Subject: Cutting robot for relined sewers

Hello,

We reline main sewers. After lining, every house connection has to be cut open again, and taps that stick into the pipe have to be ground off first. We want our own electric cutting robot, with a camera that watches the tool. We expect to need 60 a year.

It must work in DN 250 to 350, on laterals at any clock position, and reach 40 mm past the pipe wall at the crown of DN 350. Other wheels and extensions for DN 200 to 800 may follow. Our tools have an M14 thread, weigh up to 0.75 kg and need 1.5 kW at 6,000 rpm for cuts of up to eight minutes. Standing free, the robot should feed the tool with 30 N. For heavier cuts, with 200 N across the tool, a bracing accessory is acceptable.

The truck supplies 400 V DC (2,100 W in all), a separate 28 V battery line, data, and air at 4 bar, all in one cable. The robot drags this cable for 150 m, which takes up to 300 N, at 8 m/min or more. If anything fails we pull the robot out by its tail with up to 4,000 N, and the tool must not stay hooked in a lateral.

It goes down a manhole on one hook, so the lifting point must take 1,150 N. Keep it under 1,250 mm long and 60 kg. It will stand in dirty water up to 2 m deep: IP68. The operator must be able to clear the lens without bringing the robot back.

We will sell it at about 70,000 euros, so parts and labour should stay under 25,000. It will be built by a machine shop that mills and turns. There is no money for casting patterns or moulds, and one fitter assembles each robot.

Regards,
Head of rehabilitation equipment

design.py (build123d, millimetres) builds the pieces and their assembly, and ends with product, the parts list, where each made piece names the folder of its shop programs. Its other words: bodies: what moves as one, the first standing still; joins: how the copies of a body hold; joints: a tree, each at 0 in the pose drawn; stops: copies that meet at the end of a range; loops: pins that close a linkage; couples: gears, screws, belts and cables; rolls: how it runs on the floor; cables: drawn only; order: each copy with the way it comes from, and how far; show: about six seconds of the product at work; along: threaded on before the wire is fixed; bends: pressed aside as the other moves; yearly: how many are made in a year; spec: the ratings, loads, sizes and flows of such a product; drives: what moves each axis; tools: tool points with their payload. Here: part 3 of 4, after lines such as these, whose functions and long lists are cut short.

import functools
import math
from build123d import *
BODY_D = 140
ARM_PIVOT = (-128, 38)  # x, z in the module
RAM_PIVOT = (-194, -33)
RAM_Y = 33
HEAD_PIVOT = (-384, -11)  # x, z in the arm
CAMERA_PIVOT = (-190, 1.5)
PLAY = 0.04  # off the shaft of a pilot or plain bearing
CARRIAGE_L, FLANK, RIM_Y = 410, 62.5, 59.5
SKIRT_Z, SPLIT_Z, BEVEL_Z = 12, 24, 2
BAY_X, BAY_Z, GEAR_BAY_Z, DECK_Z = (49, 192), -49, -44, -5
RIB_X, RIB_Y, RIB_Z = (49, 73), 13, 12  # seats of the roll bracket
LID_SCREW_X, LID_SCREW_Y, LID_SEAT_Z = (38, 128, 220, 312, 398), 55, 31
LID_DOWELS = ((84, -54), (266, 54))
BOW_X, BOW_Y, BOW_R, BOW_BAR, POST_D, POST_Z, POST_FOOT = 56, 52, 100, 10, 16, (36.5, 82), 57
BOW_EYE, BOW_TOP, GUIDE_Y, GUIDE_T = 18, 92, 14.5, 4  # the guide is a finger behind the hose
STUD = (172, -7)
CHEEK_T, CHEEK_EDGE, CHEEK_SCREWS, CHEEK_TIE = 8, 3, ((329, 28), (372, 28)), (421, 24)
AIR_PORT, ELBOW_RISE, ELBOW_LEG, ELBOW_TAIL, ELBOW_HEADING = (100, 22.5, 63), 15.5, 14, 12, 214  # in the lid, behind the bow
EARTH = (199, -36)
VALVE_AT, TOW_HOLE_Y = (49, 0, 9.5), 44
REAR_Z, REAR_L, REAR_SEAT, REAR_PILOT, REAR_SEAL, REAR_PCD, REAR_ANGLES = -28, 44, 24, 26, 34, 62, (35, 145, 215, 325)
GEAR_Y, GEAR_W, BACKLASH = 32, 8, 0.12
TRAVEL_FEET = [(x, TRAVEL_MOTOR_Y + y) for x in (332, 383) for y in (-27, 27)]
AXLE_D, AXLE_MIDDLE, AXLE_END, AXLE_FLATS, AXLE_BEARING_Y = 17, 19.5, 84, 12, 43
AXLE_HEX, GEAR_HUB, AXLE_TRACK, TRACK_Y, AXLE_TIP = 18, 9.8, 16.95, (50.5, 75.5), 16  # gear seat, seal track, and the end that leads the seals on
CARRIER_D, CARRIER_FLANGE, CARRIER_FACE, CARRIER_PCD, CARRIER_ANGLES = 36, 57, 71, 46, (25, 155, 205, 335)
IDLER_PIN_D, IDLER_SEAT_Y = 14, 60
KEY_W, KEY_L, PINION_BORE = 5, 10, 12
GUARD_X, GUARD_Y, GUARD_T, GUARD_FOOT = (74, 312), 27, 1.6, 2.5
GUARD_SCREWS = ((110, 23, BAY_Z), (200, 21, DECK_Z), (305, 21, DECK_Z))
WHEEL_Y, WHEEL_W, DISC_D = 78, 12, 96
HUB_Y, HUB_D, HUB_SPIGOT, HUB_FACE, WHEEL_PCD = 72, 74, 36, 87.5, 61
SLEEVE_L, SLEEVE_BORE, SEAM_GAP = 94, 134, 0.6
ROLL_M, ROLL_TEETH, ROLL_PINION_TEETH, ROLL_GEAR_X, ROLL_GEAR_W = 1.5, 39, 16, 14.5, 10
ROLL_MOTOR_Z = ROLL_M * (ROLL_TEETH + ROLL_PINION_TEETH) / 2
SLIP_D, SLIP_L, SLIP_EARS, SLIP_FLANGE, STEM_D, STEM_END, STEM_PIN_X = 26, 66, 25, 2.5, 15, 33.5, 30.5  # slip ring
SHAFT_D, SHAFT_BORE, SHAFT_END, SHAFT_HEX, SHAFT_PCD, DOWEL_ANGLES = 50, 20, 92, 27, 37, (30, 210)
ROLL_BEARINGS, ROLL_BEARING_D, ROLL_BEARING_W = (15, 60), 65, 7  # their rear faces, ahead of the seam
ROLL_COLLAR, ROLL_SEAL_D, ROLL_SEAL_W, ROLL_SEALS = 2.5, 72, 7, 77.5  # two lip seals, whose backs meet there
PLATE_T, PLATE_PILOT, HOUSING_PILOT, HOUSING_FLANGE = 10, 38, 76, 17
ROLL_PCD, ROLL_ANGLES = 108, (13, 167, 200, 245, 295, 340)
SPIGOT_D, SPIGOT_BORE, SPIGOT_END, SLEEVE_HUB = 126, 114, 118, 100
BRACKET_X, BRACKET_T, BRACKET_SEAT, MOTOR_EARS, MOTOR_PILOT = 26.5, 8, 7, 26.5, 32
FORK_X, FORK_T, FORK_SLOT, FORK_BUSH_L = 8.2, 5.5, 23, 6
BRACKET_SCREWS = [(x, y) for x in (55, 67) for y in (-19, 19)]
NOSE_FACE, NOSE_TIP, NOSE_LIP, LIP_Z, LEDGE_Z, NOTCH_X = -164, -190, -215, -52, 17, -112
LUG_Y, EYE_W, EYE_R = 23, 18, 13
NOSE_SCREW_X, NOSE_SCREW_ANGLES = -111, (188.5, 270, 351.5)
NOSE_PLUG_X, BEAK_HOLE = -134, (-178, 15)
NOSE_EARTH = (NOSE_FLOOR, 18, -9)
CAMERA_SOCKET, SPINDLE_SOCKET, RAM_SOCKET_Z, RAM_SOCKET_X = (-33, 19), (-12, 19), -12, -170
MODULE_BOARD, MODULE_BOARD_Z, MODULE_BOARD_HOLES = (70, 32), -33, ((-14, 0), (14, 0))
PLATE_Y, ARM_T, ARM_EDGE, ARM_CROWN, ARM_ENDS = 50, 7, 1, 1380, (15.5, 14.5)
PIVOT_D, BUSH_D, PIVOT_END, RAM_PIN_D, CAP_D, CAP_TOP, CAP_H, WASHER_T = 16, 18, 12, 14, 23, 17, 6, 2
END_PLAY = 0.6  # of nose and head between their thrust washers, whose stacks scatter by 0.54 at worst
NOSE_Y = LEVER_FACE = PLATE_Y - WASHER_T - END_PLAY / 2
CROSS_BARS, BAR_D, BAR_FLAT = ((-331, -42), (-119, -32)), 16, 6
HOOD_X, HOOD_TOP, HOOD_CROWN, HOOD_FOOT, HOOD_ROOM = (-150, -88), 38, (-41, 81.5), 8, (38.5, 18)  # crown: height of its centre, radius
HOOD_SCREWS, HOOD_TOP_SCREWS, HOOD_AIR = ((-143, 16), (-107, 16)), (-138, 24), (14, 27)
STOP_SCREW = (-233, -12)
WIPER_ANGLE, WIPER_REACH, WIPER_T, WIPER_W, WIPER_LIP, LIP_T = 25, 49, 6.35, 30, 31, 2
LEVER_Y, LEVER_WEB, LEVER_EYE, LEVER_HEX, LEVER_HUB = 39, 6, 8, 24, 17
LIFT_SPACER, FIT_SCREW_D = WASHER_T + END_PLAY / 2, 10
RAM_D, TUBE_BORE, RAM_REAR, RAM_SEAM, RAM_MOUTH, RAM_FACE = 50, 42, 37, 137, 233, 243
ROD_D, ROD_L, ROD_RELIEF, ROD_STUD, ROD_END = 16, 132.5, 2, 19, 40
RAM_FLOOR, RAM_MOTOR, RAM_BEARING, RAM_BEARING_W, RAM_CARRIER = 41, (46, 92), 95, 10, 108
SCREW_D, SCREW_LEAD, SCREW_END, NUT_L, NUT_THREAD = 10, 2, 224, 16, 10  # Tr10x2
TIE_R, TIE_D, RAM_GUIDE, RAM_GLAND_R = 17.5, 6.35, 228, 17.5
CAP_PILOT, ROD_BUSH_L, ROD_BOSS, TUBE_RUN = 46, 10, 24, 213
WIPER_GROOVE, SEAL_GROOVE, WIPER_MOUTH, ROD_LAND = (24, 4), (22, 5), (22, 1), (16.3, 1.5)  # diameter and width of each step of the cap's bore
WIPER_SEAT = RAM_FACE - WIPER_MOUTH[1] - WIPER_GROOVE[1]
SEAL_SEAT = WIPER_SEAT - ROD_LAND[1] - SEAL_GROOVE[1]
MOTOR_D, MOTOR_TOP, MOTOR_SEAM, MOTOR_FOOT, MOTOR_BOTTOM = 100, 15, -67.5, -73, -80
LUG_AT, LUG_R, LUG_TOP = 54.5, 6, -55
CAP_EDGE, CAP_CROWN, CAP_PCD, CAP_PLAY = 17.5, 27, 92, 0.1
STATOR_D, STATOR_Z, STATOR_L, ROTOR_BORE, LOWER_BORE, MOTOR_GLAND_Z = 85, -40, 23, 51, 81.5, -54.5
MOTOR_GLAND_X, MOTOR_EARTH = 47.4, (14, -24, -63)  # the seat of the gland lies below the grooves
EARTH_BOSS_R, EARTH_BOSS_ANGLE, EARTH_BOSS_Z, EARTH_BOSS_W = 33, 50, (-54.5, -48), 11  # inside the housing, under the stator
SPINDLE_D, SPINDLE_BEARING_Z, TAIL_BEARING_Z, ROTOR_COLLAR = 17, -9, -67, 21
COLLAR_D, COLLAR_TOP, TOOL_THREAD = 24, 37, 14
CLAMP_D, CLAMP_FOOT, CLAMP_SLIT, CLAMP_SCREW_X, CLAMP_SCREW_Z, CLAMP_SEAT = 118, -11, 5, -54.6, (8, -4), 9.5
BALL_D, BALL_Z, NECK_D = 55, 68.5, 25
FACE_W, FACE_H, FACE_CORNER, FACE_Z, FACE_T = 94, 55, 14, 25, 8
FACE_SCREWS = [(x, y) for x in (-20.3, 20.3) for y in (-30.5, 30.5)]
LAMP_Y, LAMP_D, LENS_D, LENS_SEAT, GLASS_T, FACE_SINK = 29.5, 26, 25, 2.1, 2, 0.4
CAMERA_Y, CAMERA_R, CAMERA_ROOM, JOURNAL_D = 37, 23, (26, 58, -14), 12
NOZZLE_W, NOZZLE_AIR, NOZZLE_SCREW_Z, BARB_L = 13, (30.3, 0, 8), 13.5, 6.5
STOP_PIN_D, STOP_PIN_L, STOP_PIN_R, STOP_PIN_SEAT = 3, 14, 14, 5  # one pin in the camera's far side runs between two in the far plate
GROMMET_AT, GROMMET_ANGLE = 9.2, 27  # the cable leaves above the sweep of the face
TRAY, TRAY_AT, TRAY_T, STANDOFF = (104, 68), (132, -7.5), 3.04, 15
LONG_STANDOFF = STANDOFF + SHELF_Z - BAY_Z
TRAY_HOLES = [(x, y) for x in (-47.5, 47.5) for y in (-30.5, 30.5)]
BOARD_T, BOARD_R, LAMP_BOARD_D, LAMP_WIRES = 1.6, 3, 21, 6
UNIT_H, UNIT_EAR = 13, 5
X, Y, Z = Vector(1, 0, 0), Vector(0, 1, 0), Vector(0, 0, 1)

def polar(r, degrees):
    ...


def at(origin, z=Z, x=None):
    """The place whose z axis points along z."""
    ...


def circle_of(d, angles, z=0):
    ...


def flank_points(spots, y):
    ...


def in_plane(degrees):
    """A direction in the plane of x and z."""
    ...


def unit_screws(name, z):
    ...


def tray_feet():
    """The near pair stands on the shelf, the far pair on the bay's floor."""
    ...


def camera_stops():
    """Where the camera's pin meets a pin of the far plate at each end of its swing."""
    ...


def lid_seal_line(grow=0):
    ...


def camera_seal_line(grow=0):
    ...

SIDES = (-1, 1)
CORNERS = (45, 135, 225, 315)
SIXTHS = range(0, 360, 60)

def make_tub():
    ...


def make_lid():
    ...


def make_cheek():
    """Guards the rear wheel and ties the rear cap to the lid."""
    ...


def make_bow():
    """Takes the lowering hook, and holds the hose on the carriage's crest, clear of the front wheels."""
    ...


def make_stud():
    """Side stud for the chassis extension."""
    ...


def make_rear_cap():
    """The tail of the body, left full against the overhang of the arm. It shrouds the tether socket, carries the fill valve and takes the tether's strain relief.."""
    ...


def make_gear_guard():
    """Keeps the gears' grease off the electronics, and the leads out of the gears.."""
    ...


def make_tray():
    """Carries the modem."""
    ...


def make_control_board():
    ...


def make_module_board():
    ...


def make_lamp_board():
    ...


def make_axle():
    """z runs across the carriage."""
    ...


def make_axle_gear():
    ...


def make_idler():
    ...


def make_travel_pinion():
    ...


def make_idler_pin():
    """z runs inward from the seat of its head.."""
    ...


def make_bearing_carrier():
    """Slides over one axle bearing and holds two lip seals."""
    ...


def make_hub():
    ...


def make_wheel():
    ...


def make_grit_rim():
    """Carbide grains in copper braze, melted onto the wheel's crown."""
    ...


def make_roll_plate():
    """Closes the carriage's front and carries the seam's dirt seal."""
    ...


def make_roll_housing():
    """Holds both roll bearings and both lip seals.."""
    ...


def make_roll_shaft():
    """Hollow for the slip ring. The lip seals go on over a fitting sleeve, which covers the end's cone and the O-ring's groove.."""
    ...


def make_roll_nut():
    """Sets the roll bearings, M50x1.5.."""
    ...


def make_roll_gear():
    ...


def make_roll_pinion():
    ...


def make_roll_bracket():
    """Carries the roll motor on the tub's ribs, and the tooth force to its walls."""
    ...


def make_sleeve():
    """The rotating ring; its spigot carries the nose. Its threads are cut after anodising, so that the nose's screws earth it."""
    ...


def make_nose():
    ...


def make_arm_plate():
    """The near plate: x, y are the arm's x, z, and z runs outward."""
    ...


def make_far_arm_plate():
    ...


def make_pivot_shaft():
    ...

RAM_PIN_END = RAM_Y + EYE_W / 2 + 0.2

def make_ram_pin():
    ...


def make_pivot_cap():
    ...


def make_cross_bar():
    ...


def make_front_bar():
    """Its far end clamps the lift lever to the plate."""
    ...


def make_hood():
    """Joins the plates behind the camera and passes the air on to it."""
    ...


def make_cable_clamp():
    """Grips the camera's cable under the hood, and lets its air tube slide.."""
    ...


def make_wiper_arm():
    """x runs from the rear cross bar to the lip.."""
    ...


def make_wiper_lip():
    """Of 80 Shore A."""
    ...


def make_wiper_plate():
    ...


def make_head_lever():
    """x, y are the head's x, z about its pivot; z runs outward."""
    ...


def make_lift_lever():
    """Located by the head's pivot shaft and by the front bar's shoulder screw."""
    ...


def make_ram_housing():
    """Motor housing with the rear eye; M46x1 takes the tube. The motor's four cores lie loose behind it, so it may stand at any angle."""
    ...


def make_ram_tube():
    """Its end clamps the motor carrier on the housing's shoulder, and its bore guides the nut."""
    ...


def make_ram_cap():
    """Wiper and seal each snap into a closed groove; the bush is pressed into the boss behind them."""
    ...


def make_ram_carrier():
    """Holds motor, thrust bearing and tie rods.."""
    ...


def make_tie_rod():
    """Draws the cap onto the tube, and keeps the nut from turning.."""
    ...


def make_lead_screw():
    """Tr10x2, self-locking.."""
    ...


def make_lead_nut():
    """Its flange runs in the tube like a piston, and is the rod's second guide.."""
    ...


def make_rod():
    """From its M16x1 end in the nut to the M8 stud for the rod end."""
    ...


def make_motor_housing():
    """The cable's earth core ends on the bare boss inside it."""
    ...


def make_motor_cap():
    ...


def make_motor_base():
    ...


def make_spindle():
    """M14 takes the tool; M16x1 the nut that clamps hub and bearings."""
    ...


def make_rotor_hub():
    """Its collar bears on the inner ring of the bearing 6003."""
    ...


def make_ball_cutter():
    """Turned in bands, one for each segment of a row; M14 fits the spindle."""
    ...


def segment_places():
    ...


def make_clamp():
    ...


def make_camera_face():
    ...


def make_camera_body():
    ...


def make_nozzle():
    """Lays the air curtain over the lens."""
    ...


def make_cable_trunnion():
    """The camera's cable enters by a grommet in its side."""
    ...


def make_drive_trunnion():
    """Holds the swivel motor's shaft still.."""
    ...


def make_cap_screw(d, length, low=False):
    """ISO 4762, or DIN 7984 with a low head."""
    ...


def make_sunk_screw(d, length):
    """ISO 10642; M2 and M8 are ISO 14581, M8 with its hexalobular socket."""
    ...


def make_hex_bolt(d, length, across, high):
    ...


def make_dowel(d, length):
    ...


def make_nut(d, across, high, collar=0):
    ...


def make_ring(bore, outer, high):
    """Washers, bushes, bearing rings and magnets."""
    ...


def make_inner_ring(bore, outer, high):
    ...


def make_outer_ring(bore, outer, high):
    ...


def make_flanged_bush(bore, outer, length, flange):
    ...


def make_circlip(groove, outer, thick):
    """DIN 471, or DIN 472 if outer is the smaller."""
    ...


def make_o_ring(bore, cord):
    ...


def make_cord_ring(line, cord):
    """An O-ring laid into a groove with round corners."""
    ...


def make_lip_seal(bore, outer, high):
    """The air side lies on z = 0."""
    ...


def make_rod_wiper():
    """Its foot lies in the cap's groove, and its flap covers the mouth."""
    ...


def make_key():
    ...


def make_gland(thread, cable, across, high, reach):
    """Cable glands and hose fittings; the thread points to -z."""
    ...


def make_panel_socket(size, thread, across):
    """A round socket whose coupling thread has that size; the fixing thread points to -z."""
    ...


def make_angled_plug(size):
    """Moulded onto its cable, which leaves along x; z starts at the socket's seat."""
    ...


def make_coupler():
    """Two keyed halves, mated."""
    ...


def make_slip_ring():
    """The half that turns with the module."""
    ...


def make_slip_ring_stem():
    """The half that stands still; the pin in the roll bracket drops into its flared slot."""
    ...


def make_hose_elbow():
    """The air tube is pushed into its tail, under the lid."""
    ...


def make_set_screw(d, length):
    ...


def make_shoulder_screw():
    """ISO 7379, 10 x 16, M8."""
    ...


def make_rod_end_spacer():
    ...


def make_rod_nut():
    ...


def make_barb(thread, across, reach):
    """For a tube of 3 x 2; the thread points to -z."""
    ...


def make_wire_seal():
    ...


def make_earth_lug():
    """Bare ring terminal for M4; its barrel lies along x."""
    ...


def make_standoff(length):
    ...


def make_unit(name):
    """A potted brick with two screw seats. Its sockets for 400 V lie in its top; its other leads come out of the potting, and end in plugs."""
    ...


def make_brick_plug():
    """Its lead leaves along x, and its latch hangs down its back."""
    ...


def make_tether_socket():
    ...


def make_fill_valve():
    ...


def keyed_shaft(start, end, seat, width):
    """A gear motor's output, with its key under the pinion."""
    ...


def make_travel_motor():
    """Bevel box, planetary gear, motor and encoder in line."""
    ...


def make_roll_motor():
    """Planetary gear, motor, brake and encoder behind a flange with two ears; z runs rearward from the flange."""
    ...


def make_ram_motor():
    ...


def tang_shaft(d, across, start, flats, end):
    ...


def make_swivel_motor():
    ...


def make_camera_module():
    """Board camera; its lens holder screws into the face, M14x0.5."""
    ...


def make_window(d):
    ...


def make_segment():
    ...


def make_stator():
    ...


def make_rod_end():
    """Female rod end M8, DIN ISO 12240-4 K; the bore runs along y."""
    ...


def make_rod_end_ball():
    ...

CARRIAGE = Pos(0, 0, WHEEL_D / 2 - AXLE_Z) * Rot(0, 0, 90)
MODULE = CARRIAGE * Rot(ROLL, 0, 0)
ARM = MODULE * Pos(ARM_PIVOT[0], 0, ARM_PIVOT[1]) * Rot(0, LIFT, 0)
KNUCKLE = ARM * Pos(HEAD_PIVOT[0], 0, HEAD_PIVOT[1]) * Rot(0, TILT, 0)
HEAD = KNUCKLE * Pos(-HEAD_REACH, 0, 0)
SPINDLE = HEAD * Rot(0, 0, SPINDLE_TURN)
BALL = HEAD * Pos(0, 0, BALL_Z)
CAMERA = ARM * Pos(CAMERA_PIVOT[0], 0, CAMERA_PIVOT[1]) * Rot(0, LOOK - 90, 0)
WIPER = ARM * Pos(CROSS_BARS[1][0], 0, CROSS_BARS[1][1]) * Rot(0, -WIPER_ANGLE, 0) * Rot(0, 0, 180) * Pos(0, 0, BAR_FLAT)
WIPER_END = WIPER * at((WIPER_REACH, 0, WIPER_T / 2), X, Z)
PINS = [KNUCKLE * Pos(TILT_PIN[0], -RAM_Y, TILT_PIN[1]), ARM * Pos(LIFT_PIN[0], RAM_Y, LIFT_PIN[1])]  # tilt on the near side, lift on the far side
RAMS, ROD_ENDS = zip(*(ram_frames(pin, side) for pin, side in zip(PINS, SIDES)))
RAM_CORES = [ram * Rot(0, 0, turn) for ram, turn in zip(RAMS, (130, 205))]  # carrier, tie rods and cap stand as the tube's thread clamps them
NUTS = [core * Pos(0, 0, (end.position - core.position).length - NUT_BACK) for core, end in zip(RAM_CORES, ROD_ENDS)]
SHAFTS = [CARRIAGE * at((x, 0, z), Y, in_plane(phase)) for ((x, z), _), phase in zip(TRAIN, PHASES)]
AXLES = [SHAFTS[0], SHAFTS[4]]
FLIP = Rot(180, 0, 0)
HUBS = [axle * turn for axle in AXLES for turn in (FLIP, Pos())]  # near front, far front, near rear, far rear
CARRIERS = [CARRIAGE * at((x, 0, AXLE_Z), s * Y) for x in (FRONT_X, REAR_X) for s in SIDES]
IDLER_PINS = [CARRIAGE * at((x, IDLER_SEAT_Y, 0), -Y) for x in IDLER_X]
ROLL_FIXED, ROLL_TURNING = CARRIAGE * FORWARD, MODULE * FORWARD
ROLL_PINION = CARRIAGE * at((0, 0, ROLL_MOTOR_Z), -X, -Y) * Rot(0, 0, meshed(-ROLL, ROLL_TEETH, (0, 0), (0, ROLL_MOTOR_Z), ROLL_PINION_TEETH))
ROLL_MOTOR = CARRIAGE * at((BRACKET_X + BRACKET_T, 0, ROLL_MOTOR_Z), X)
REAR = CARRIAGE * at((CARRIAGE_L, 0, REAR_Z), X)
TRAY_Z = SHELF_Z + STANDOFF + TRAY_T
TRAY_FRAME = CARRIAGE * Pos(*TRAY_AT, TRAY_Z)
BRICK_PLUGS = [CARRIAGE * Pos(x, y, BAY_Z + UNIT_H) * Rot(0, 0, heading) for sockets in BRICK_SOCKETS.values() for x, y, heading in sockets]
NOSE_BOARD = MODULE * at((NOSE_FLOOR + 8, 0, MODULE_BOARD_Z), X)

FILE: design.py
PIVOTS = [ARM * at((x, 0, z), Y) for x, z in ((0, 0), HEAD_PIVOT)]
RAM_PIN = MODULE * at((RAM_PIVOT[0], 0, RAM_PIVOT[1]), Y)
CAPS = [shaft * turn * Pos(0, 0, end) for shaft, end in ((PIVOTS[0], PLATE_Y + ARM_T), (PIVOTS[1], PLATE_Y + ARM_T), (RAM_PIN, RAM_PIN_END)) for turn in (FLIP, Pos())]
ELBOW = CARRIAGE * Pos(AIR_PORT) * Rot(0, 0, ELBOW_HEADING)
BARBS = [ARM * at((HOOD_X[1] - 29, HOOD_AIR[0], HOOD_ROOM[1]), -Z), CAMERA * at(NOZZLE_AIR, -Z, Y)]
EARTH_STUD = CARRIAGE * Pos(*EARTH, DECK_Z) * Rot(0, 0, 90)
HOOD_CLAMP = ARM * Pos(HOOD_TOP_SCREWS[0], 0, HOOD_ROOM[1])
MOTOR_STUD, NOSE_STUD = HEAD * Pos(MOTOR_EARTH) * Rot(0, 0, 210), MODULE * at(NOSE_EARTH, X, Z)
HOUSING_STUD = HEAD * Pos(*polar(EARTH_BOSS_R, EARTH_BOSS_ANGLE), EARTH_BOSS_Z[0]) * Rot(0, 0, EARTH_BOSS_ANGLE - 105) * FLIP
STRAP_STUD = HOUSING_STUD * Pos(0, 0, 1.6) * Rot(0, 0, 165)  # the strap's lug lies on the core's
LIFT_BOLT = PINS[1] * at((0, 0, 0), Y)
NOSE_PLUGS = {name: MODULE * at(seat, -X, (0, *polar(1, leg))) for name, seat, leg in (
    ("spindle", (NOSE_TIP, *SPINDLE_SOCKET), -65), ("camera", (NOSE_TIP, *CAMERA_SOCKET), 55), ("tilt", (RAM_SOCKET_X, RAM_Y, RAM_SOCKET_Z), 180), ("lift", (RAM_SOCKET_X, -RAM_Y, RAM_SOCKET_Z), 22))}
COUPLER = MODULE * at((-111, -17, -37), Y)  # in the spindle's lead, ahead of the slip ring


def places(frame, points, way=Z):
    return [frame * at(p, way) for p in points]


def on_flanks(frame, spots, y):
    """On the near side and then on the far side, facing out."""
    return [frame * at((x, s * y, z), s * Y) for s in SIDES for x, z in spots]


def each(frames, *moves):
    return [frame * (Pos(0, 0, move) if isinstance(move, (int, float)) else move) for frame in frames for move in moves]


def put(piece, spots):
    return [spot * piece for spot in spots]


if __name__ == "__main__":
    cap, sunk, ring, o_ring = make_cap_screw, make_sunk_screw, make_ring, make_o_ring
    wheel_screws = [hub * Pos(*p) for hub, turn in zip(HUBS, (0, 0, 90, 90)) for p in circle_of(WHEEL_PCD, (45 + turn, 225 + turn), WHEEL_Y + 6)]
    axle_bearings, roll_bearings = each(CARRIERS, AXLE_BEARING_Y), each([ROLL_FIXED], *ROLL_BEARINGS)
    spindle_bearings, thrust_bearings = each([HEAD], SPINDLE_BEARING_Z, SPINDLE_BEARING_Z + 10), each(RAMS, RAM_BEARING)
    trunnions = [ARM * at((CAMERA_PIVOT[0], s * PLATE_Y, CAMERA_PIVOT[1]), -s * Y, in_plane(GROMMET_ANGLE)) for s in SIDES]
    swivel = CAMERA * at((0, CAMERA_ROOM[1] / 2, 0), Y, Z)
    arm_screws, studs = on_flanks(ARM, CROSS_BARS + HOOD_SCREWS, PLATE_Y + ARM_T), [EARTH_STUD, MOTOR_STUD, NOSE_STUD]
    stop_pins = [CAMERA * at((STOP_PIN_R, CAMERA_Y - STOP_PIN_SEAT, 0), Y), *places(ARM, flank_points(camera_stops(), PLATE_Y + ARM_T), -Y)]
    assembly = Compound(children=[
        CARRIAGE * make_tub(),  # Tub-1
        CARRIAGE * make_lid(),  # Lid-1
        CARRIAGE * Pos(0, 0, SPLIT_Z - 1) * make_cord_ring(lid_seal_line(), 2.5),  # Lid seal-1
        *put(make_dowel(5, 12), places(CARRIAGE, [(x, y, SPLIT_Z - 7) for x, y in LID_DOWELS])),  # Lid dowel
        *put(cap(5, 16), places(CARRIAGE, [(x, s * LID_SCREW_Y, LID_SEAT_Z) for x in LID_SCREW_X for s in SIDES])),  # Lid screw
        *put(make_cheek(), [CARRIAGE * at((0, y, 0), -Y) for y in (-FLANK, FLANK + CHEEK_T)]),  # Cheek
        *put(cap(5, 16), on_flanks(CARRIAGE, CHEEK_SCREWS, FLANK + CHEEK_T)),  # Cheek screw
        *put(cap(6, 16), on_flanks(CARRIAGE, [CHEEK_TIE], FLANK + CHEEK_T)),  # Cheek tie screw
        CARRIAGE * Pos(BOW_X, 0, 0) * make_bow(),  # Bow-1
        *put(cap(6, 70), places(CARRIAGE, [(BOW_X, s * BOW_Y, BOW_TOP - 6) for s in SIDES])),  # Bow screw
        *put(make_stud(), on_flanks(CARRIAGE, [STUD], FLANK)),  # Side stud
        ELBOW * make_hose_elbow(),  # Hose elbow-1
        REAR * make_rear_cap(),  # Rear cap-1
        REAR * Pos(0, 0, 0.8) * o_ring(32, 2),  # Rear cap seal-1
        *put(cap(6, 20), places(REAR, circle_of(REAR_PCD, REAR_ANGLES, 11))),  # Rear cap screw
        REAR * Pos(0, 0, REAR_SEAT) * make_tether_socket(),  # Tether socket-1
        REAR * at(VALVE_AT, X) * make_fill_valve(),  # Fill valve-1
        # electronics
        CARRIAGE * Pos(0, 0, BAY_Z) * make_unit("converter"),  # Power converter-1
        CARRIAGE * Pos(0, 0, BAY_Z) * make_unit("inverter"),  # Spindle inverter-1
        *put(cap(3, 10), places(CARRIAGE, unit_screws("converter", BAY_Z + UNIT_EAR) + unit_screws("inverter", BAY_Z + UNIT_EAR))),  # Brick screw
        *put(make_brick_plug(), BRICK_PLUGS),  # Brick plug
        *put(make_standoff(STANDOFF), places(CARRIAGE, tray_feet()[:2]) + places(TRAY_FRAME, [(x, y, 0) for x, y in TRAY_HOLES])),  # Standoff
        *put(make_standoff(LONG_STANDOFF), places(CARRIAGE, tray_feet()[2:])),  # Long standoff
        TRAY_FRAME * Pos(0, 0, -TRAY_T) * make_tray(),  # Tray-1
        CARRIAGE * Pos(0, 0, TRAY_Z) * make_unit("modem"),  # Modem-1
        *put(cap(3, 8), places(CARRIAGE, unit_screws("modem", TRAY_Z + UNIT_EAR))),  # Tray screw
        TRAY_FRAME * Pos(0, 0, STANDOFF) * make_control_board(),  # Control board-1
        *put(cap(3, 6), places(TRAY_FRAME, [(x, y, STANDOFF + BOARD_T) for x, y in TRAY_HOLES]) + places(NOSE_BOARD, [(x, y, BOARD_T) for x, y in MODULE_BOARD_HOLES])),  # Board screw
        *put(ring(4.3, 8, 0.9), [*studs, HOUSING_STUD]),  # Earth washer
        *put(make_earth_lug(), each([*studs, HOUSING_STUD, STRAP_STUD], 0.9)),  # Earth lug
        *put(cap(4, 10), each([*studs, STRAP_STUD], 2.5)),  # Earth screw
        COUPLER * make_coupler(),  # Spindle coupler-1
        CARRIAGE * make_gear_guard(),  # Gear guard-1
        *put(cap(3, 8), each(places(CARRIAGE, GUARD_SCREWS), GUARD_FOOT)),  # Gear guard screw
        # travel
        CARRIAGE * make_travel_motor(),  # Travel motor-1
        *put(cap(5, 16), places(CARRIAGE, [(x, y, DECK_Z + 5) for x, y in TRAVEL_FEET])),  # Travel motor screw
        SHAFTS[5] * keyed_shaft(GEAR_Y - 16, GEAR_Y + GEAR_W, GEAR_Y, GEAR_W),  # Travel motor shaft-1
        SHAFTS[5] * Pos(0, 0, GEAR_Y) * make_travel_pinion(),  # Travel pinion-1
        *put(make_idler(), each(SHAFTS[1:4], GEAR_Y)),  # Idler
        *put(make_flanged_bush(12, 14, 9, 20), each(SHAFTS[1:4], GEAR_Y + GEAR_W)),  # Idler bush
        *put(make_idler_pin(), IDLER_PINS),  # Idler pin
        *put(o_ring(11.5, 1.5), each(IDLER_PINS, 6)),  # Idler pin seal
        *put(make_circlip(11.5, 17, 1), each(IDLER_PINS, IDLER_SEAT_Y - GEAR_Y + 0.15)),  # Idler circlip
        *put(make_axle(), AXLES),  # Axle

        *put(make_axle_gear(), each(AXLES, GEAR_Y)),  # Axle gear
        *put(make_bearing_carrier(), CARRIERS),  # Bearing carrier
        *put(o_ring(33.5, 1.5), each(CARRIERS, 53)),  # Carrier seal
        *put(cap(4, 12), each(CARRIERS, *[Pos(*p) for p in circle_of(CARRIER_PCD, CARRIER_ANGLES, FLANK + 4.3)])),  # Carrier screw
        *put(make_outer_ring(17, 30, 7), axle_bearings),  # Axle bearing outer
        *put(make_inner_ring(17, 30, 7), axle_bearings),  # Axle bearing inner
        *put(make_lip_seal(AXLE_TRACK, 30, 7), each(CARRIERS, Pos(0, 0, CARRIER_FACE - 8) * FLIP, CARRIER_FACE - 8)),  # Axle seal
        *put(make_hub(), HUBS),  # Hub
        *put(cap(8, 16), each(HUBS, HUB_FACE)),  # Hub screw
        *put(make_wheel(), each(HUBS, WHEEL_Y)),  # Wheel
        *put(make_grit_rim(), each(HUBS, WHEEL_Y)),  # Grit rim
        *put(cap(6, 12), wheel_screws),  # Wheel screw
        # roll
        ROLL_FIXED * make_roll_plate(),  # Roll plate-1
        ROLL_FIXED * Pos(0, 0, -4) * o_ring(35.5, 1.5),  # Roll plate seal-1
        *put(o_ring(7, 1.5), places(ROLL_FIXED, circle_of(ROLL_PCD, ROLL_ANGLES, 0.6))),  # Roll screw seal
        ROLL_FIXED * Pos(0, 0, 5.5) * o_ring(130, 2),  # Seam seal-1
        ROLL_FIXED * make_roll_housing(),  # Roll housing-1
        ROLL_FIXED * Pos(0, 0, 7.4) * o_ring(73, 1.5),  # Roll housing seal-1
        *put(cap(6, 25), places(ROLL_FIXED, circle_of(ROLL_PCD, ROLL_ANGLES, HOUSING_FLANGE))),  # Roll housing screw
        *put(make_outer_ring(50, 65, 7), roll_bearings),  # Roll bearing outer
        *put(make_inner_ring(50, 65, 7), roll_bearings),  # Roll bearing inner
        *put(make_lip_seal(SHAFT_D, ROLL_SEAL_D, ROLL_SEAL_W), each([ROLL_FIXED], Pos(0, 0, ROLL_SEALS) * FLIP, ROLL_SEALS)),  # Roll seal
        ROLL_TURNING * make_roll_shaft(),  # Roll shaft-1
        ROLL_TURNING * Pos(0, 0, SHAFT_END - 3.2) * o_ring(47.5, 1.5),  # Roll shaft seal-1
        ROLL_TURNING * Pos(0, 0, ROLL_BEARINGS[0] - 7.5) * make_roll_nut(),  # Roll nut-1
        ROLL_TURNING * Pos(0, 0, -ROLL_GEAR_X - ROLL_GEAR_W) * make_roll_gear(),  # Roll gear-1
        ROLL_TURNING * Pos(0, 0, -ROLL_GEAR_X - ROLL_GEAR_W - 1.35) * make_circlip(23.9, 31, 1.2),  # Roll circlip-1
        CARRIAGE * make_roll_bracket(),  # Roll bracket-1
        *put(cap(5, 16), places(CARRIAGE, [(x, y, RIB_Z + BRACKET_SEAT) for x, y in BRACKET_SCREWS])),  # Bracket screw
        CARRIAGE * at((FORK_X, 0, ROLL_MOTOR_Z), X) * ring(PINION_BORE, PINION_BORE + 2, FORK_BUSH_L),  # Pinion bush-1
        CARRIAGE * Pos(STEM_PIN_X, 0, 4) * make_dowel(3, 20),  # Stem pin-1
        ROLL_MOTOR * make_roll_motor(),  # Roll motor-1
        *put(cap(5, 12), places(ROLL_MOTOR, [(s * MOTOR_EARS, 0, 5) for s in SIDES])),  # Roll motor screw
        ROLL_PINION * keyed_shaft(-BRACKET_X - BRACKET_T - 10, -FORK_X, -ROLL_GEAR_X - ROLL_GEAR_W, ROLL_GEAR_W),  # Roll motor shaft-1
        ROLL_PINION * Pos(0, 0, -ROLL_GEAR_X - ROLL_GEAR_W) * make_roll_pinion(),  # Roll pinion-1
        ROLL_TURNING * make_sleeve(),  # Sleeve-1
        ROLL_TURNING * Pos(0, 0, SLEEVE_L + 5) * o_ring(122, 2),  # Sleeve seal-1
        *put(cap(6, 20), places(ROLL_TURNING, circle_of(SHAFT_PCD, SIXTHS, SLEEVE_HUB))),  # Sleeve screw
        *put(make_dowel(5, 12), places(ROLL_TURNING, circle_of(SHAFT_PCD, DOWEL_ANGLES, SHAFT_END - 6))),  # Sleeve dowel
        ROLL_TURNING * make_slip_ring(),  # Slip ring-1
        ROLL_FIXED * make_slip_ring_stem(),  # Slip ring stem-1
        *put(cap(3, 6), places(ROLL_TURNING, [(0, s * SLIP_EARS, SLEEVE_HUB + SLIP_FLANGE) for s in SIDES])),  # Slip ring screw
        MODULE * make_nose(),  # Nose-1
        *put(sunk(6, 12), [MODULE * at((NOSE_SCREW_X, *polar(BODY_D / 2 - 1, a)), (0, *polar(1, a))) for a in NOSE_SCREW_ANGLES]),  # Nose screw
        MODULE * Pos(NOSE_PLUG_X, 0, BODY_D / 2 - 1) * make_set_screw(6, 6),  # Nose plug-1
        *put(make_standoff(8), places(NOSE_BOARD, [(x, y, -8) for x, y in MODULE_BOARD_HOLES])),  # Short standoff
        NOSE_BOARD * make_module_board(),  # Module board-1
        NOSE_PLUGS["spindle"] * make_panel_socket(12, 16, 18),  # Spindle socket-1
        NOSE_PLUGS["spindle"] * make_angled_plug(12),  # Spindle plug-1
        NOSE_PLUGS["camera"] * make_panel_socket(8, 12, 14),  # Camera socket-1
        NOSE_PLUGS["camera"] * make_angled_plug(8),  # Camera plug-1
        *put(make_panel_socket(8, 8, 11), [NOSE_PLUGS["tilt"], NOSE_PLUGS["lift"]]),  # Cylinder socket
        *put(make_angled_plug(8), [NOSE_PLUGS["tilt"], NOSE_PLUGS["lift"]]),  # Cylinder plug
        # arm
        ARM * at((0, -PLATE_Y, 0), -Y) * make_arm_plate(),  # Arm plate-1
        ARM * at((0, PLATE_Y, 0), -Y) * make_far_arm_plate(),  # Far arm plate-1
        *put(make_pivot_shaft(), PIVOTS),  # Pivot shaft
        *put(ring(PIVOT_D, BUSH_D, 20), [MODULE * at((ARM_PIVOT[0], s * NOSE_Y, ARM_PIVOT[1]), -s * Y) for s in SIDES] + [KNUCKLE * at((0, -LEVER_FACE, 0), Y), KNUCKLE * at((0, LEVER_Y, 0), -Y)]),  # Pivot bush
        *put(ring(16.2, 29, WASHER_T), each(PIVOTS[:1], -PLATE_Y, PLATE_Y - WASHER_T) + each(PIVOTS[1:], -PLATE_Y, LEVER_Y + END_PLAY / 2)),  # Thrust washer
        RAM_PIN * make_ram_pin(),  # Cylinder pin-1
        *put(make_pivot_cap(), CAPS),  # Pivot cap
        *put(sunk(8, 16), each(CAPS, CAP_H)),  # Pivot screw
        ARM * at((CROSS_BARS[0][0], 0, CROSS_BARS[0][1]), Y) * make_front_bar(),  # Front bar-1
        ARM * at((CROSS_BARS[1][0], 0, CROSS_BARS[1][1]), Y, in_plane(90 + WIPER_ANGLE)) * make_cross_bar(),  # Cross bar-1
        ARM * make_hood(),  # Hood-1
        *put(cap(8, 16, True), arm_screws[:4] + arm_screws[5:]),  # Arm screw
        arm_screws[4] * make_shoulder_screw(),  # Lever screw-1
        *put(sunk(6, 20), on_flanks(ARM, [STOP_SCREW], PLATE_Y + ARM_T)),  # Guard screw
        *put(ring(6.4, 12, 1.6), each(on_flanks(ARM, [STOP_SCREW], PLATE_Y), FLIP)),  # Guard washer
        *put(make_nut(6, 10, 5.2, 1.8), each(on_flanks(ARM, [STOP_SCREW], PLATE_Y - 1.6), FLIP)),  # Guard nut
        HOOD_CLAMP * make_cable_clamp(),  # Cable clamp-1
        *put(cap(4, 20), places(HOOD_CLAMP, [(0, s * HOOD_TOP_SCREWS[1], 29 - HOOD_ROOM[1]) for s in SIDES])),  # Hood screw
        ARM * at((HOOD_X[1], *HOOD_AIR), X) * make_gland(8, 4.2, 14, 16, 6),  # Hose fitting-1
        BARBS[0] * make_barb(5, 7, 5),  # Hood barb-1
        WIPER * make_wiper_arm(),  # Wiper arm-1
        *put(cap(4, 12), places(WIPER, [(0, s * 9, WIPER_T) for s in SIDES])),  # Wiper arm screw
        WIPER_END * make_wiper_lip(),  # Wiper lip-1
        WIPER_END * Pos(0, 0, LIP_T) * make_wiper_plate(),  # Wiper plate-1
        *put(cap(3, 12), places(WIPER_END, [(0, s * 9, LIP_T + 1.52) for s in SIDES])),  # Wiper screw
        ARM * at((0, PLATE_Y, 0), -Y) * make_lift_lever(),  # Lift lever-1
        # cylinders: tilt, then lift
        *put(make_ram_housing(), RAMS),  # Cylinder housing
        *put(make_gland(8, 4.5, 10, 12, 4), each(RAMS, at((RAM_GLAND_R, 0, RAM_REAR), -Z))),  # Cylinder gland
        *put(make_flanged_bush(14, 16, 12, 22), [ram * at((0, -s * EYE_W / 2, 0), -s * Y) for ram, s in zip(RAMS, SIDES)]),  # Eye bush
        *put(make_ram_tube(), RAMS),  # Cylinder tube
        *put(o_ring(44.5, 1.5), each(RAMS, RAM_SEAM - 2)),  # Tube seal
        *put(make_ram_carrier(), RAM_CORES),  # Motor carrier
        *put(make_ram_motor(), RAM_CORES),  # Cylinder motor
        *put(tang_shaft(8, 4, RAM_MOTOR[1] - 8, RAM_MOTOR[1] + 0.2, RAM_MOTOR[1] + 7), RAM_CORES),  # Cylinder motor shaft
        *put(sunk(3, 20), each(RAM_CORES, *[Pos(*p) for p in circle_of(35, CORNERS, RAM_CARRIER)])),  # Cylinder motor screw
        *put(make_outer_ring(15, 28, RAM_BEARING_W), thrust_bearings),  # Screw bearing outer
        *put(make_inner_ring(15, 28, RAM_BEARING_W), thrust_bearings),  # Screw bearing inner
        *put(make_lead_screw(), RAM_CORES),  # Lead screw
        *put(make_circlip(14.3, 19.5, 1), each(RAM_CORES, RAM_BEARING - 1.05)),  # Screw circlip
        *put(make_tie_rod(), each(RAM_CORES, Pos(-TIE_R, 0, 0), Pos(TIE_R, 0, 0))),  # Tie rod
        *put(make_lead_nut(), NUTS),  # Lead nut
        *put(make_rod(), each(NUTS, NUT_THREAD)),  # Rod
        *put(make_ram_cap(), RAM_CORES),  # Cylinder cap
        *put(o_ring(43.5, 1.5), each(RAMS, RAM_GUIDE + 2.6)),  # Cylinder cap seal
        *put(cap(4, 20), each(RAM_CORES, Pos(-TIE_R, 0, RAM_FACE - 2.5), Pos(TIE_R, 0, RAM_FACE - 2.5))),  # Tie screw
        *put(ring(ROD_D, 18, ROD_BUSH_L), each(RAMS, SEAL_SEAT - ROD_BUSH_L)),  # Rod bush
        *put(make_lip_seal(ROD_D - PLAY, SEAL_GROOVE[0], 4.5), each(RAMS, SEAL_SEAT)),  # Rod seal
        *put(make_rod_wiper(), each(RAMS, WIPER_SEAT)),  # Rod wiper
        *put(make_rod_nut(), each(ROD_ENDS, -ROD_END)),  # Rod nut
        *put(make_rod_end(), ROD_ENDS),  # Rod end
        *put(make_rod_end_ball(), PINS),  # Rod end ball
        PINS[0] * at((0, 6, 0), Y) * cap(8, 20, True),  # Rod end screw-1
        LIFT_BOLT * Pos(0, 0, 6) * make_rod_end_spacer(),  # Lift pin spacer-1
        LIFT_BOLT * Pos(0, 0, PLATE_Y - RAM_Y) * ring(8.4, 16, 1.6),  # Lift pin washer-1
        LIFT_BOLT * Pos(0, 0, PLATE_Y - RAM_Y + 1.6) * cap(8, 35, True),  # Lift pin screw-1
        LIFT_BOLT * FLIP * Pos(0, 0, 6) * make_nut(8, 13, 6.8, 2.4),  # Lift pin nut-1
        # head
        HEAD * make_clamp(),  # Clamp-1
        *put(cap(5, 20), places(HEAD, [(CLAMP_SCREW_X, -CLAMP_SEAT, z) for z in CLAMP_SCREW_Z], -Y)),  # Clamp screw
        KNUCKLE * at((0, -LEVER_Y, 0), -Y) * make_head_lever(),  # Head lever-1
        HEAD * make_motor_housing(),  # Motor housing-1
        HEAD * at((MOTOR_GLAND_X, 0, MOTOR_GLAND_Z), X) * make_gland(16, 8.5, 18, 16, 6),  # Spindle gland-1
        HEAD * make_motor_cap(),  # Motor cap-1
        HEAD * Pos(0, 0, 11.5) * o_ring(81, 2),  # Motor cap seal-1
        *put(cap(3, 10), places(HEAD, circle_of(CAP_PCD, SIXTHS, CAP_EDGE))),  # Motor cap screw
        HEAD * make_motor_base(),  # Motor base-1
        HEAD * Pos(0, 0, -65.3) * o_ring(79, 1.5),  # Motor base seal-1
        *put(cap(5, 20), places(HEAD, [(0, s * LUG_AT, MOTOR_FOOT) for s in SIDES], -Z)),  # Motor base screw
        HEAD * Pos(0, 0, STATOR_Z) * make_stator(),  # Stator-1
        SPINDLE * Pos(0, 0, STATOR_Z - 2) * ring(ROTOR_BORE, 61.8, STATOR_L + 4),  # Rotor-1
        SPINDLE * Pos(0, 0, STATOR_Z - 4) * make_rotor_hub(),  # Rotor hub-1
        SPINDLE * make_spindle(),  # Spindle-1
        SPINDLE * Pos(0, 0, STATOR_Z + 4) * make_key(),  # Key-1
        SPINDLE * Pos(0, 0, STATOR_Z - 12) * make_nut(16, 24, 8),  # Spindle nut-1
        *put(make_outer_ring(17, 35, 10), spindle_bearings),  # Spindle bearing outer
        *put(make_inner_ring(17, 35, 10), spindle_bearings),  # Spindle bearing inner
        HEAD * Pos(0, 0, SPINDLE_BEARING_Z - 1.55) * make_circlip(37, 30, 1.5),  # Spindle circlip-1
        HEAD * Pos(0, 0, TAIL_BEARING_Z) * make_outer_ring(12, 28, 8),  # Tail bearing outer-1
        HEAD * Pos(0, 0, TAIL_BEARING_Z) * make_inner_ring(12, 28, 8),  # Tail bearing inner-1
        HEAD * Pos(0, 0, TAIL_BEARING_Z - 0.8) * ring(22, 27.6, 0.8),  # Wave washer-1
        *put(make_lip_seal(24, 35, 5), each([HEAD], 14, 19)),  # Spindle seal
        HEAD * Pos(0, 0, 24) * ring(24.6, 35 - PLAY, 1),  # Seal washer-1
        SPINDLE * Pos(0, 0, 25) * ring(23.4, 33, 2.5),  # Slinger-1
        BALL * make_ball_cutter(),  # Ball cutter-1
        *put(make_segment(), [BALL * place for place in segment_places()]),  # Segment
        # camera
        CAMERA * make_camera_body(),  # Camera body-1
        CAMERA * make_camera_face(),  # Camera face-1
        CAMERA * Pos(0, 0, FACE_Z - FACE_T - 0.6) * make_cord_ring(camera_seal_line(), 1.5),  # Camera seal-1
        *put(sunk(5, 16), places(CAMERA, [(x, y, FACE_Z - FACE_SINK) for x, y in FACE_SCREWS])),  # Face screw
        CAMERA * make_camera_module(),  # Camera module-1
        CAMERA * Pos(0, 0, FACE_Z - LENS_SEAT) * make_window(LENS_D),  # Lens window-1
        *put(make_lamp_board(), [CAMERA * at((0, s * LAMP_Y, FACE_Z - 6.6), Z, s * X) for s in SIDES]),  # Lamp board
        *put(make_window(LAMP_D), places(CAMERA, [(0, s * LAMP_Y, FACE_Z - 2.6) for s in SIDES])),  # Lamp window
        CAMERA * make_nozzle(),  # Nozzle-1
        *put(cap(2, 8), places(CAMERA, [(FACE_H / 2 + 4.5, s * 3.3, NOZZLE_SCREW_Z) for s in SIDES], X)),  # Nozzle screw
        BARBS[1] * make_barb(3, 4.5, 3),  # Nozzle barb-1
        swivel * make_swivel_motor(),  # Swivel motor-1
        *put(sunk(2, 12), places(swivel, [(s * 9, 0, CAMERA_Y - CAMERA_ROOM[1] / 2) for s in SIDES])),  # Swivel motor screw
        trunnions[1] * Pos(0, 0, PLATE_Y - CAMERA_ROOM[1] / 2) * FLIP * tang_shaft(4, 2.5, -5, 0.4, 5),  # Swivel motor shaft-1
        trunnions[0] * make_cable_trunnion(),  # Cable trunnion-1
        trunnions[0] * at((4.5, 0, GROMMET_AT), X) * ring(4.5, 6.7, 7),  # Grommet-1
        ARM * at((CAMERA_PIVOT[0], -CAMERA_ROOM[1] / 2 - 0.5, CAMERA_PIVOT[1]), -Y) * make_wire_seal(),  # Wire seal-1
        trunnions[1] * make_drive_trunnion(),  # Drive trunnion-1
        *put(o_ring(9, 1.5), each(trunnions, PLATE_Y - CAMERA_Y + 3.4)),  # Trunnion seal
        *put(ring(6.4, 10, 0.7), on_flanks(ARM, [CAMERA_PIVOT], PLATE_Y + ARM_T)),  # Trunnion washer
        *put(make_hex_bolt(6, 14, 10, 4), on_flanks(ARM, [CAMERA_PIVOT], PLATE_Y + ARM_T + 0.7)),  # Trunnion bolt
        *put(make_dowel(STOP_PIN_D, STOP_PIN_L), stop_pins),  # Stop pin
    ])


# ================================================================ product
def spot(frame, *point):
    return [round(v, 3) for v in (frame * Pos(*point)).position]


def way(frame, direction=Z):
    return [round(v, 6) for v in ((frame * Pos(Vector(direction))).position - frame.position).normalized()]


def copies(*entries):
    """"Hub 1 2" are two copies, "Wheel screw 1-4" a run of them, and a bare name is its only copy."""
    found = []
    for entry in entries:
        words = entry.split()
        name, runs = " ".join(w for w in words if not w[0].isdigit()), [w.split("-") for w in words if w[0].isdigit()] or [["1"]]
        found += [f"{name}-{k}" for run in runs for k in range(int(run[0]), int(run[-1]) + 1)]
    return found


def thread(d, pitch, start, end, male=True):
    start, end = ([0, 0, p] if isinstance(p, (int, float)) else list(p) for p in (start, end))
    return {"male": male, "d": d, "pitch": pitch, "from": start, "to": end}


def made(material, finish, *names):
    return {name: {"folder": name.lower().replace(" ", "_"), "material": material, "finish": finish} for name in names}


def unit(name, material, finish, grams, *threads, **more):
    return {"bought": name, "material": material, "finish": finish, "grams": grams, **({"threads": list(threads)} if threads else {}), **more}


STEEL, GREY, TOOL_BLUE = "stainless steel", "#55534f anodised aluminium", "#4f6272 paint"
PIECES = {
    **made("stainless steel 304", STEEL, "Tub", "Lid", "Rear cap", "Cheek", "Bow", "Nose", "Arm plate", "Far arm plate", "Head lever", "Clamp", "Wheel", "Cylinder housing", "Cylinder tube", "Wiper plate"),
    **made("stainless steel 303", STEEL, "Side stud", "Idler pin", "Bearing carrier", "Roll nut", "Pivot shaft", "Cylinder pin", "Pivot cap",
           "Tie rod", "Rod", "Cable trunnion", "Drive trunnion", "Hub", "Cylinder cap"),
    **made("stainless steel 420", STEEL, "Axle", "Roll shaft", "Spindle"),
    **made("case-hardening steel 16MnCr5", "steel", "Axle gear", "Idler", "Travel pinion", "Roll gear", "Roll pinion"),
    **made("steel C45", "steel", "Lead screw"),
    **made("alloy steel 42CrMo4", TOOL_BLUE, "Ball cutter"),
    **made("phosphor bronze", "bronze", "Lead nut"),
    **made("aluminium 6061-T6", GREY, "Motor housing", "Motor cap", "Motor base", "Sleeve", "Hood", "Camera body", "Nozzle", "Cross bar", "Front bar", "Lift lever"),
    **made("aluminium 6061-T6", "aluminium", "Roll plate", "Roll housing", "Roll bracket", "Motor carrier", "Rotor hub", "Wiper arm", "Camera face"),
    **made("aluminium 5052-H32", "aluminium", "Tray"),
    **made("acetal (POM)", "black plastic", "Cable clamp"),
    **made("PA12", "black plastic", "Gear guard"),
    **made("rubber NBR", "black rubber", "Wiper lip"),
    **made("FR4", "green plastic", "Control board", "Module board"),
    **made("FR4", "white plastic", "Lamp board"),
}
for name, threads in {"Tub": [thread(8, 1.25, (STUD[0], s * FLANK, STUD[1]), (STUD[0], s * (FLANK - 12.5), STUD[1]), False) for s in SIDES], "Side stud": [thread(8, 1.25, -2, -10.5)],
                      "Roll shaft": [thread(SHAFT_D, 1.5, 7, 15)], "Roll nut": [thread(SHAFT_D, 1.5, 0, 7.5, False)],
                      "Cylinder housing": [thread(46, 1, RAM_SEAM - 5, RAM_SEAM - 14, False)], "Cylinder tube": [thread(46, 1, RAM_SEAM - 7, RAM_SEAM - 13)],
                      "Motor carrier": [thread(4, 0.7, (s * TIE_R, 0, RAM_CARRIER), (s * TIE_R, 0, RAM_MOTOR[1]), False) for s in SIDES], "Tie rod": [thread(4, 0.7, RAM_CARRIER - 1.3, RAM_CARRIER - 8)],
                      "Lead screw": [thread(SCREW_D, SCREW_LEAD, RAM_BEARING + RAM_BEARING_W + 5, SCREW_END)], "Lead nut": [thread(SCREW_D, SCREW_LEAD, 0, NUT_THREAD, False), thread(ROD_D, 1, NUT_L, NUT_THREAD + 1.6, False)],
                      "Rod": [thread(ROD_D, 1, 6, 0)], "Spindle": [thread(TOOL_THREAD, 2, COLLAR_TOP + 3, COLLAR_TOP + 16)],
                      "Ball cutter": [thread(TOOL_THREAD, 2, COLLAR_TOP - BALL_Z, COLLAR_TOP - BALL_Z + 19.5, False)]}.items():
    PIECES[name]["threads"] = threads
PIECES["Wiper lip"]["flexible"] = True

# Screws and nuts are A4-70. Every thread that is not sealed or locked otherwise is set with medium threadlocker.
for size, names in {
    "ISO4762 M2x8": ["Nozzle screw"], "ISO4762 M3x6": ["Board screw", "Slip ring screw"], "ISO4762 M3x8": ["Tray screw", "Gear guard screw"], "ISO4762 M3x10": ["Brick screw", "Motor cap screw"],
    "ISO4762 M3x12": ["Wiper screw"], "ISO4762 M4x10": ["Earth screw"], "ISO4762 M4x12": ["Carrier screw", "Wiper arm screw"], "ISO4762 M4x20": ["Hood screw"], "ISO4762 M5x12": ["Roll motor screw"],
    "ISO4762 M5x16": ["Lid screw", "Cheek screw", "Travel motor screw", "Bracket screw"], "ISO4762 M5x20": ["Clamp screw", "Motor base screw"],
    "ISO4762 M6x12": ["Wheel screw"], "ISO4762 M6x16": ["Cheek tie screw"], "ISO4762 M6x20": ["Rear cap screw", "Sleeve screw"], "ISO4762 M6x25": ["Roll housing screw"],
    "ISO4762 M6x70": ["Bow screw"], "ISO4762 M8x16": ["Hub screw"], "ISO10642 M3x20": ["Cylinder motor screw"], "ISO10642 M5x16": ["Face screw"], "ISO10642 M6x20": ["Guard screw"],
    "ISO2338 5x12": ["Sleeve dowel", "Lid dowel"], "ISO2338 3x20": ["Stem pin"], "ISO2338 3x14": ["Stop pin"], "ISO4017 M6x14": ["Trunnion bolt"], "ISO7089 M6": ["Guard washer"], "ISO7040 M6": ["Guard nut"],
    "ISO7089 M8": ["Lift pin washer"], "ISO7040 M8": ["Lift pin nut"], "ISO4035 M16x1": ["Spindle nut"],
}.items():
    PIECES.update({name: {"bought": size, "finish": STEEL} for name in names})
for name, number in {"Axle": 6903, "Spindle": 6003, "Tail": 6001}.items():
    PIECES.update({f"{name} bearing {ring}": {"bought": f"BEARING {number}"} for ring in ("outer", "inner")})
for name, size in {"Rear cap": "32x2", "Idler pin": "11.5x1.5", "Carrier": "33.5x1.5", "Roll plate": "35.5x1.5", "Roll screw": "7x1.5", "Seam": "130x2", "Roll housing": "73x1.5", "Roll shaft": "47.5x1.5", "Sleeve": "122x2",
                   "Tube": "44.5x1.5", "Cylinder cap": "43.5x1.5", "Motor cap": "81x2", "Motor base": "79x1.5", "Trunnion": "9x1.5"}.items():
    PIECES[f"{name} seal"] = {"bought": f"ORING {size}", "material": "rubber NBR"}

RUBBER, BRASS, BUSH, CLIP = ("rubber NBR", "black rubber"), ("brass", "nickel-plated"), ("mild steel strip with sintered bronze and PTFE lining", "tin-plated steel"), ("spring steel", "blackened spring steel")
WET_BUSH = ("bronze strip with sintered bronze and PTFE lining", "bronze")
TRAVEL_MOTOR = "brushless right-angle planetary gear motor 24 V 100 W, 14 N m, 38 rpm, with encoder and CAN driver"
ROLL_DRIVE = "brushless planetary gear motor 42 mm, 24 V 40 W, 25 N m, 7 rpm, backlash 0.25 degrees, with brake, multi-turn absolute encoder and CAN driver"
RAM_DRIVE = "flat brushless planetary gear motor 42 mm, 24 V 60 W, 1.4 N m, 1.9 at its peak, 310 rpm, with multi-turn absolute encoder and CAN driver, lead out of its back"
SWIVEL_DRIVE = "flat DC gear motor 22 mm, 12 V 1 W, 0.15 N m, 6 rpm, with slip clutch and encoder"
SPINDLE_MOTOR = "frameless motor 85 x 23, bore 51, 2.4 N m, 400 V 4 A 1500 W at 6000 rpm, with thermistor"
SLIP_RING = "capsule slip ring 26 x 66 with stem and leads, 12 ways: 4 x 8 A at 400 V, 2 x 8 A at 24 V, thermistor, CAN and video"
SCREW_BEARING = "double-row angular contact bearing 3902, 15 x 28 x 10, 3.8 kN static"
ROLL_BEARING, ROD_EYE = "thin section bearing 50 x 65 x 7, radial, 6.1 kN", "female rod end M8, stainless with PTFE liner, right-hand, bore 8, 10 kN"
PIECES.update({
    "Lid seal": unit("O-ring 300 x 2.5, NBR", *RUBBER, 6),
    "Camera seal": unit("O-ring 55 x 1.5, NBR", *RUBBER, 0.4),
    "Axle seal": unit("rotary shaft seal 17 x 30 x 7, type A, nbr, stainless spring", *RUBBER, 7.4),  # back to back: the outer lip faces the water, the inner the nitrogen
    "Roll seal": unit("rotary shaft seal 50 x 72 x 7, type A, nbr, stainless spring", *RUBBER, 29),  # back to back like the axles', with grease between them
    "Spindle seal": unit("rotary shaft seal 24 x 35 x 5, PTFE lip, fkm", "rubber FKM", "black rubber", 6),  # both lips face the water
    "Seal washer": unit("shim ring 24.6 x 35 x 1, stainless", STEEL, STEEL, 3.8),  # the slinger's lip runs on it
    "Slinger": unit("V-ring seal 24 x 33, 2.5 high fitted, 3.2 free, fkm", "rubber FKM", "black rubber", 1.8),
    "Grommet": unit("rubber sleeve grommet 4.5 x 6.7 x 7, nbr", *RUBBER, 0.2),
    "Rod seal": unit("rod seal 16 x 22 x 4.5 for a closed groove 5 wide, nbr", *RUBBER, 0.7),  # its lip faces the water
    "Rod wiper": unit("snap-in rod wiper with flap, rod 16, groove 24 x 4, polyurethane", "TPU", "#0a4fa0 plastic", 1.8),
    "Pivot screw": unit("countersunk screw ISO 14581 M8x16, A4", STEEL, STEEL, 7, thread(8, 1.25, -4, -16)),
    "Swivel motor screw": unit("self-sealing countersunk screw M2x12, A4, O-ring under its head", STEEL, STEEL, 0.3, thread(2, 0.4, -1.2, -12)),
    "Nose screw": unit("self-sealing countersunk screw M6x12, A4, O-ring under its head", STEEL, STEEL, 3.5, thread(6, 1, -3.8, -12)),
    "Tie screw": unit("self-sealing socket cap screw M4x20, A4, O-ring under its head", STEEL, STEEL, 2.6, thread(4, 0.7, 0, -20)),
    "Trunnion washer": unit("serrated safety washer M6, 6.4 x 10 x 0.7, A4", STEEL, STEEL, 0.3),
    "Earth washer": unit("toothed lock washer DIN 6798 A M4, A4", STEEL, STEEL, 0.2),
    "Earth lug": unit("bare ring terminal to 2.5 mm2, M4", "copper, tinned", "tin", 1.2),
    "Wire seal": unit("rubber sealing insert 8 x 7 for single cores, nbr", *RUBBER, 0.3),
    "Hood barb": unit("hose barb M5 with gasket, tube 3 x 2, stainless, 10 bar", STEEL, STEEL, 1.6, thread(5, 0.8, 0, -5)),
    "Nozzle barb": unit("hose barb M3 with gasket, tube 3 x 2, stainless, 10 bar", STEEL, STEEL, 0.5, thread(3, 0.5, 0, -3)),
    "Pinion bush": unit("wrapped composite bush 12 x 14 x 6", *BUSH, 1.8),
    "Arm screw": unit("low head socket screw DIN 7984 M8x16, A4", STEEL, STEEL, 10, thread(8, 1.25, 0, -16)),
    "Rod end screw": unit("low head socket screw DIN 7984 M8x20, A4", STEEL, STEEL, 11, thread(8, 1.25, -8, -20)),
    "Lift pin screw": unit("low head socket screw DIN 7984 M8x35, A4-80", STEEL, STEEL, 16, thread(8, 1.25, -13, -35)),
    "Lift pin spacer": unit(f"conical rod end spacer 8 x 16 x {LIFT_SPACER:g}, hardened stainless", STEEL, STEEL, 2),
    "Lever screw": unit("shoulder screw ISO 7379 10 x 16, M8, A4", STEEL, STEEL, 24, thread(8, 1.25, -16, -29)),
    "Rod nut": unit("round lock nut M8, 16.5 x 4, with two flats, A4", STEEL, STEEL, 4.9, thread(8, 1.25, 0, 4, False)),
    "Nose plug": unit("set screw ISO 4026 M6x6, A4, with a nylon locking patch", STEEL, STEEL, 1, thread(6, 1, 0, -6)),

    "Grit rim": unit("copper brazing paste with tungsten carbide grit of 1.5 to 2 mm, fired in a vacuum furnace", "copper brazing paste with tungsten carbide", "copper", 75),
    "Standoff": unit("brass spacer pillar M3 x 15, male and female", *BRASS, 3.2, thread(3, 0.5, 0, -6), thread(3, 0.5, STANDOFF, STANDOFF - 7, False)),
    "Long standoff": unit("brass spacer pillar M3 x 25, male and female", *BRASS, 5.4, thread(3, 0.5, 0, -6), thread(3, 0.5, LONG_STANDOFF, LONG_STANDOFF - 7, False)),
    "Short standoff": unit("brass spacer pillar M3 x 8, male and female", *BRASS, 1.6, thread(3, 0.5, 0, -6), thread(3, 0.5, 8, 1, False)),
    "Key": unit("parallel key DIN6885 A 5 x 5 x 10, steel C45", "steel C45", "bright steel", 1.8),
    "Idler circlip": unit("shaft circlip DIN 471 12 x 1, groove 11.5 x 1.1", *CLIP, 0.5, flexible=True),
    "Screw circlip": unit("shaft circlip DIN 471 15 x 1, groove 14.3 x 1.1", *CLIP, 0.7, flexible=True),
    "Roll circlip": unit("shaft circlip DIN 471 25 x 1.2, groove 23.9 x 1.3", *CLIP, 1.9, flexible=True),
    "Spindle circlip": unit("bore circlip DIN 472 35 x 1.5, groove 37 x 1.6", *CLIP, 3.5, flexible=True),
    "Wave washer": unit("wave spring washer for bearing 6001, 27.6 x 22, 0.8 high fitted, 1.6 free, 40 N", "spring steel", "bright steel", 0.4, flexible=True),
    "Idler bush": unit("flanged composite bush 12 x 14 x 9, flange 20", *BUSH, 4),
    "Eye bush": unit("flanged bronze-backed composite bush 14 x 16 x 12, flange 22", *WET_BUSH, 6),
    "Pivot bush": unit("wrapped bronze-backed composite bush 16 x 18 x 20", *WET_BUSH, 8.6),
    "Rod bush": unit("wrapped composite bush 16 x 18 x 10", *BUSH, 4),
    "Thrust washer": unit("thrust washer 16 x 29 x 2, stainless with PTFE lining", STEEL, STEEL, 7),
    "Roll bearing outer": unit(ROLL_BEARING, "bearing steel", "ground steel", 27),
    "Roll bearing inner": unit(ROLL_BEARING, "bearing steel", "ground steel", 24),
    "Screw bearing outer": unit(SCREW_BEARING, "bearing steel", "ground steel", 14),
    "Screw bearing inner": unit(SCREW_BEARING, "bearing steel", "ground steel", 9),
    "Slip ring": unit(SLIP_RING, "aluminium, plastic and gold contacts", "black plastic", 62),
    "Slip ring stem": unit(SLIP_RING, "aluminium, plastic and gold contacts", "aluminium", 45),
    "Rod end": unit(ROD_EYE, STEEL, STEEL, 32.7, thread(8, 1.25, -36, -20, False)),
    "Rod end ball": unit(ROD_EYE, "stainless steel 440C", STEEL, 10.3),
    "Spindle socket": unit("panel socket M12 M-coded, 5 poles and earth, 630 V 8 A, IP68, M16 x 1.5 with O-ring", *BRASS, 18, thread(16, 1.5, 0, -6), thread(12, 1, 9, 3, False)),
    "Spindle plug": unit("angled plug M12 M-coded with coupling nut, 5 poles and earth, 630 V 8 A, IP68, moulded on its cable", "TPU and stainless", "black plastic", 16, thread(12, 1, 9, 3.5)),
    "Camera socket": unit("panel socket M8, 8 poles, 30 V 1.5 A, IP68, M12 x 1.5 with O-ring", *BRASS, 10, thread(12, 1.5, 0, -6), thread(8, 1, 7, 1, False)),
    "Camera plug": unit("angled plug M8 with coupling nut, 8 poles, 30 V 1.5 A, IP68, moulded on its cable", "TPU and stainless", "black plastic", 6, thread(8, 1, 7, 1.5)),
    "Cylinder socket": unit("panel socket M8, 4 poles, 30 V 4 A, IP68, M8 x 1.25 with O-ring", *BRASS, 5, thread(8, 1.25, 0, -6), thread(8, 1, 7, 1, False)),
    "Cylinder plug": unit("angled plug M8 with coupling nut, 4 poles, 30 V 4 A, IP68, moulded on its cable", "TPU and stainless", "black plastic", 6, thread(8, 1, 7, 1.5)),
    "Spindle coupler": unit("keyed and latched wire-to-wire connector pair, 6 poles, 600 V 8 A", "PA6 and tinned copper", "black plastic", 3),
    "Brick plug": unit("keyed and latched angled plug, 6 poles, 600 V 8 A, crimped on its lead", "PA6 and tinned copper", "black plastic", 3),
    "Spindle gland": unit("short pressure gland M16 x 1.5 with O-ring, cable 7 to 8.5 mm, IP68", *BRASS, 22, thread(16, 1.5, 0, -6)),
    "Cylinder gland": unit("short pressure gland M8 x 1.25 with O-ring, cable 3.5 to 4.5 mm, IP68", *BRASS, 6, thread(8, 1.25, 0, -4)),
    "Hose elbow": unit("swivel elbow bulkhead fitting M8 x 1 with O-ring and push-in tail for 4 mm tube, stainless, 10 bar", STEEL, STEEL, 27, thread(8, 1, 0, -5)),
    "Hose fitting": unit("straight hose fitting M8 x 1 with O-ring, stainless, 10 bar", STEEL, STEEL, 18, thread(8, 1, 0, -6)),
    "Fill valve": unit("nitrogen fill valve M8 x 1 with O-ring and cap", *BRASS, 9, thread(8, 1, 0, -6)),
    "Tether socket": unit("keyed hybrid socket M20 x 1.5 with O-ring and leads, 400 V 6 A, leading earth, data pair, rescue pair and air, IP68", STEEL, STEEL, 95, thread(20, 1.5, 0, -12)),
    "Power converter": unit("isolated converter 400 V to 24 V, 300 W, fused at both sides, with keyed sockets for its inlet and its fused 400 V outlet", "aluminium, potted", "black plastic", 110),
    "Spindle inverter": unit("sensorless three-phase inverter for 400 V, 4 A, 8 A peak, 35 W loss, base-cooled, with keyed sockets and an isolated 24 V control port for CAN and safe torque off", "aluminium, potted", "black plastic", 80),
    "Modem": unit("two-wire video and CAN modem 24 V 3 W", "aluminium, potted", "black plastic", 30),
    "Travel motor": unit(TRAVEL_MOTOR, "steel and aluminium", "black paint", 1750),
    "Travel motor shaft": unit(TRAVEL_MOTOR, "steel", "steel", 22),
    "Roll motor": unit(ROLL_DRIVE, "steel and aluminium", "black paint", 900),
    "Roll motor shaft": unit(ROLL_DRIVE, "steel", "steel", 31),
    "Cylinder motor": unit(RAM_DRIVE, "steel and aluminium", "black paint", 290, *[thread(3, 0.5, p, (*p[:2], p[2] - 8), False) for p in circle_of(35, CORNERS, RAM_MOTOR[1])]),
    "Cylinder motor shaft": unit(RAM_DRIVE, "steel", "steel", 5),
    "Swivel motor": unit(SWIVEL_DRIVE, "steel and plastic", "steel", 19, *[thread(2, 0.4, (s * 9, 0, 0), (s * 9, 0, -5), False) for s in SIDES]),
    "Swivel motor shaft": unit(SWIVEL_DRIVE, "steel", "steel", 1),
    "Stator": unit(SPINDLE_MOTOR, "laminated silicon steel and potted copper", "copper", 464),
    "Rotor": unit(SPINDLE_MOTOR, "steel ring with neodymium magnets", "nickel", 191),
    "Segment": unit("carbide cutting segment 9 x 3.6 x 2 with a 3 mm shank", "tungsten carbide", TOOL_BLUE, 1.2),
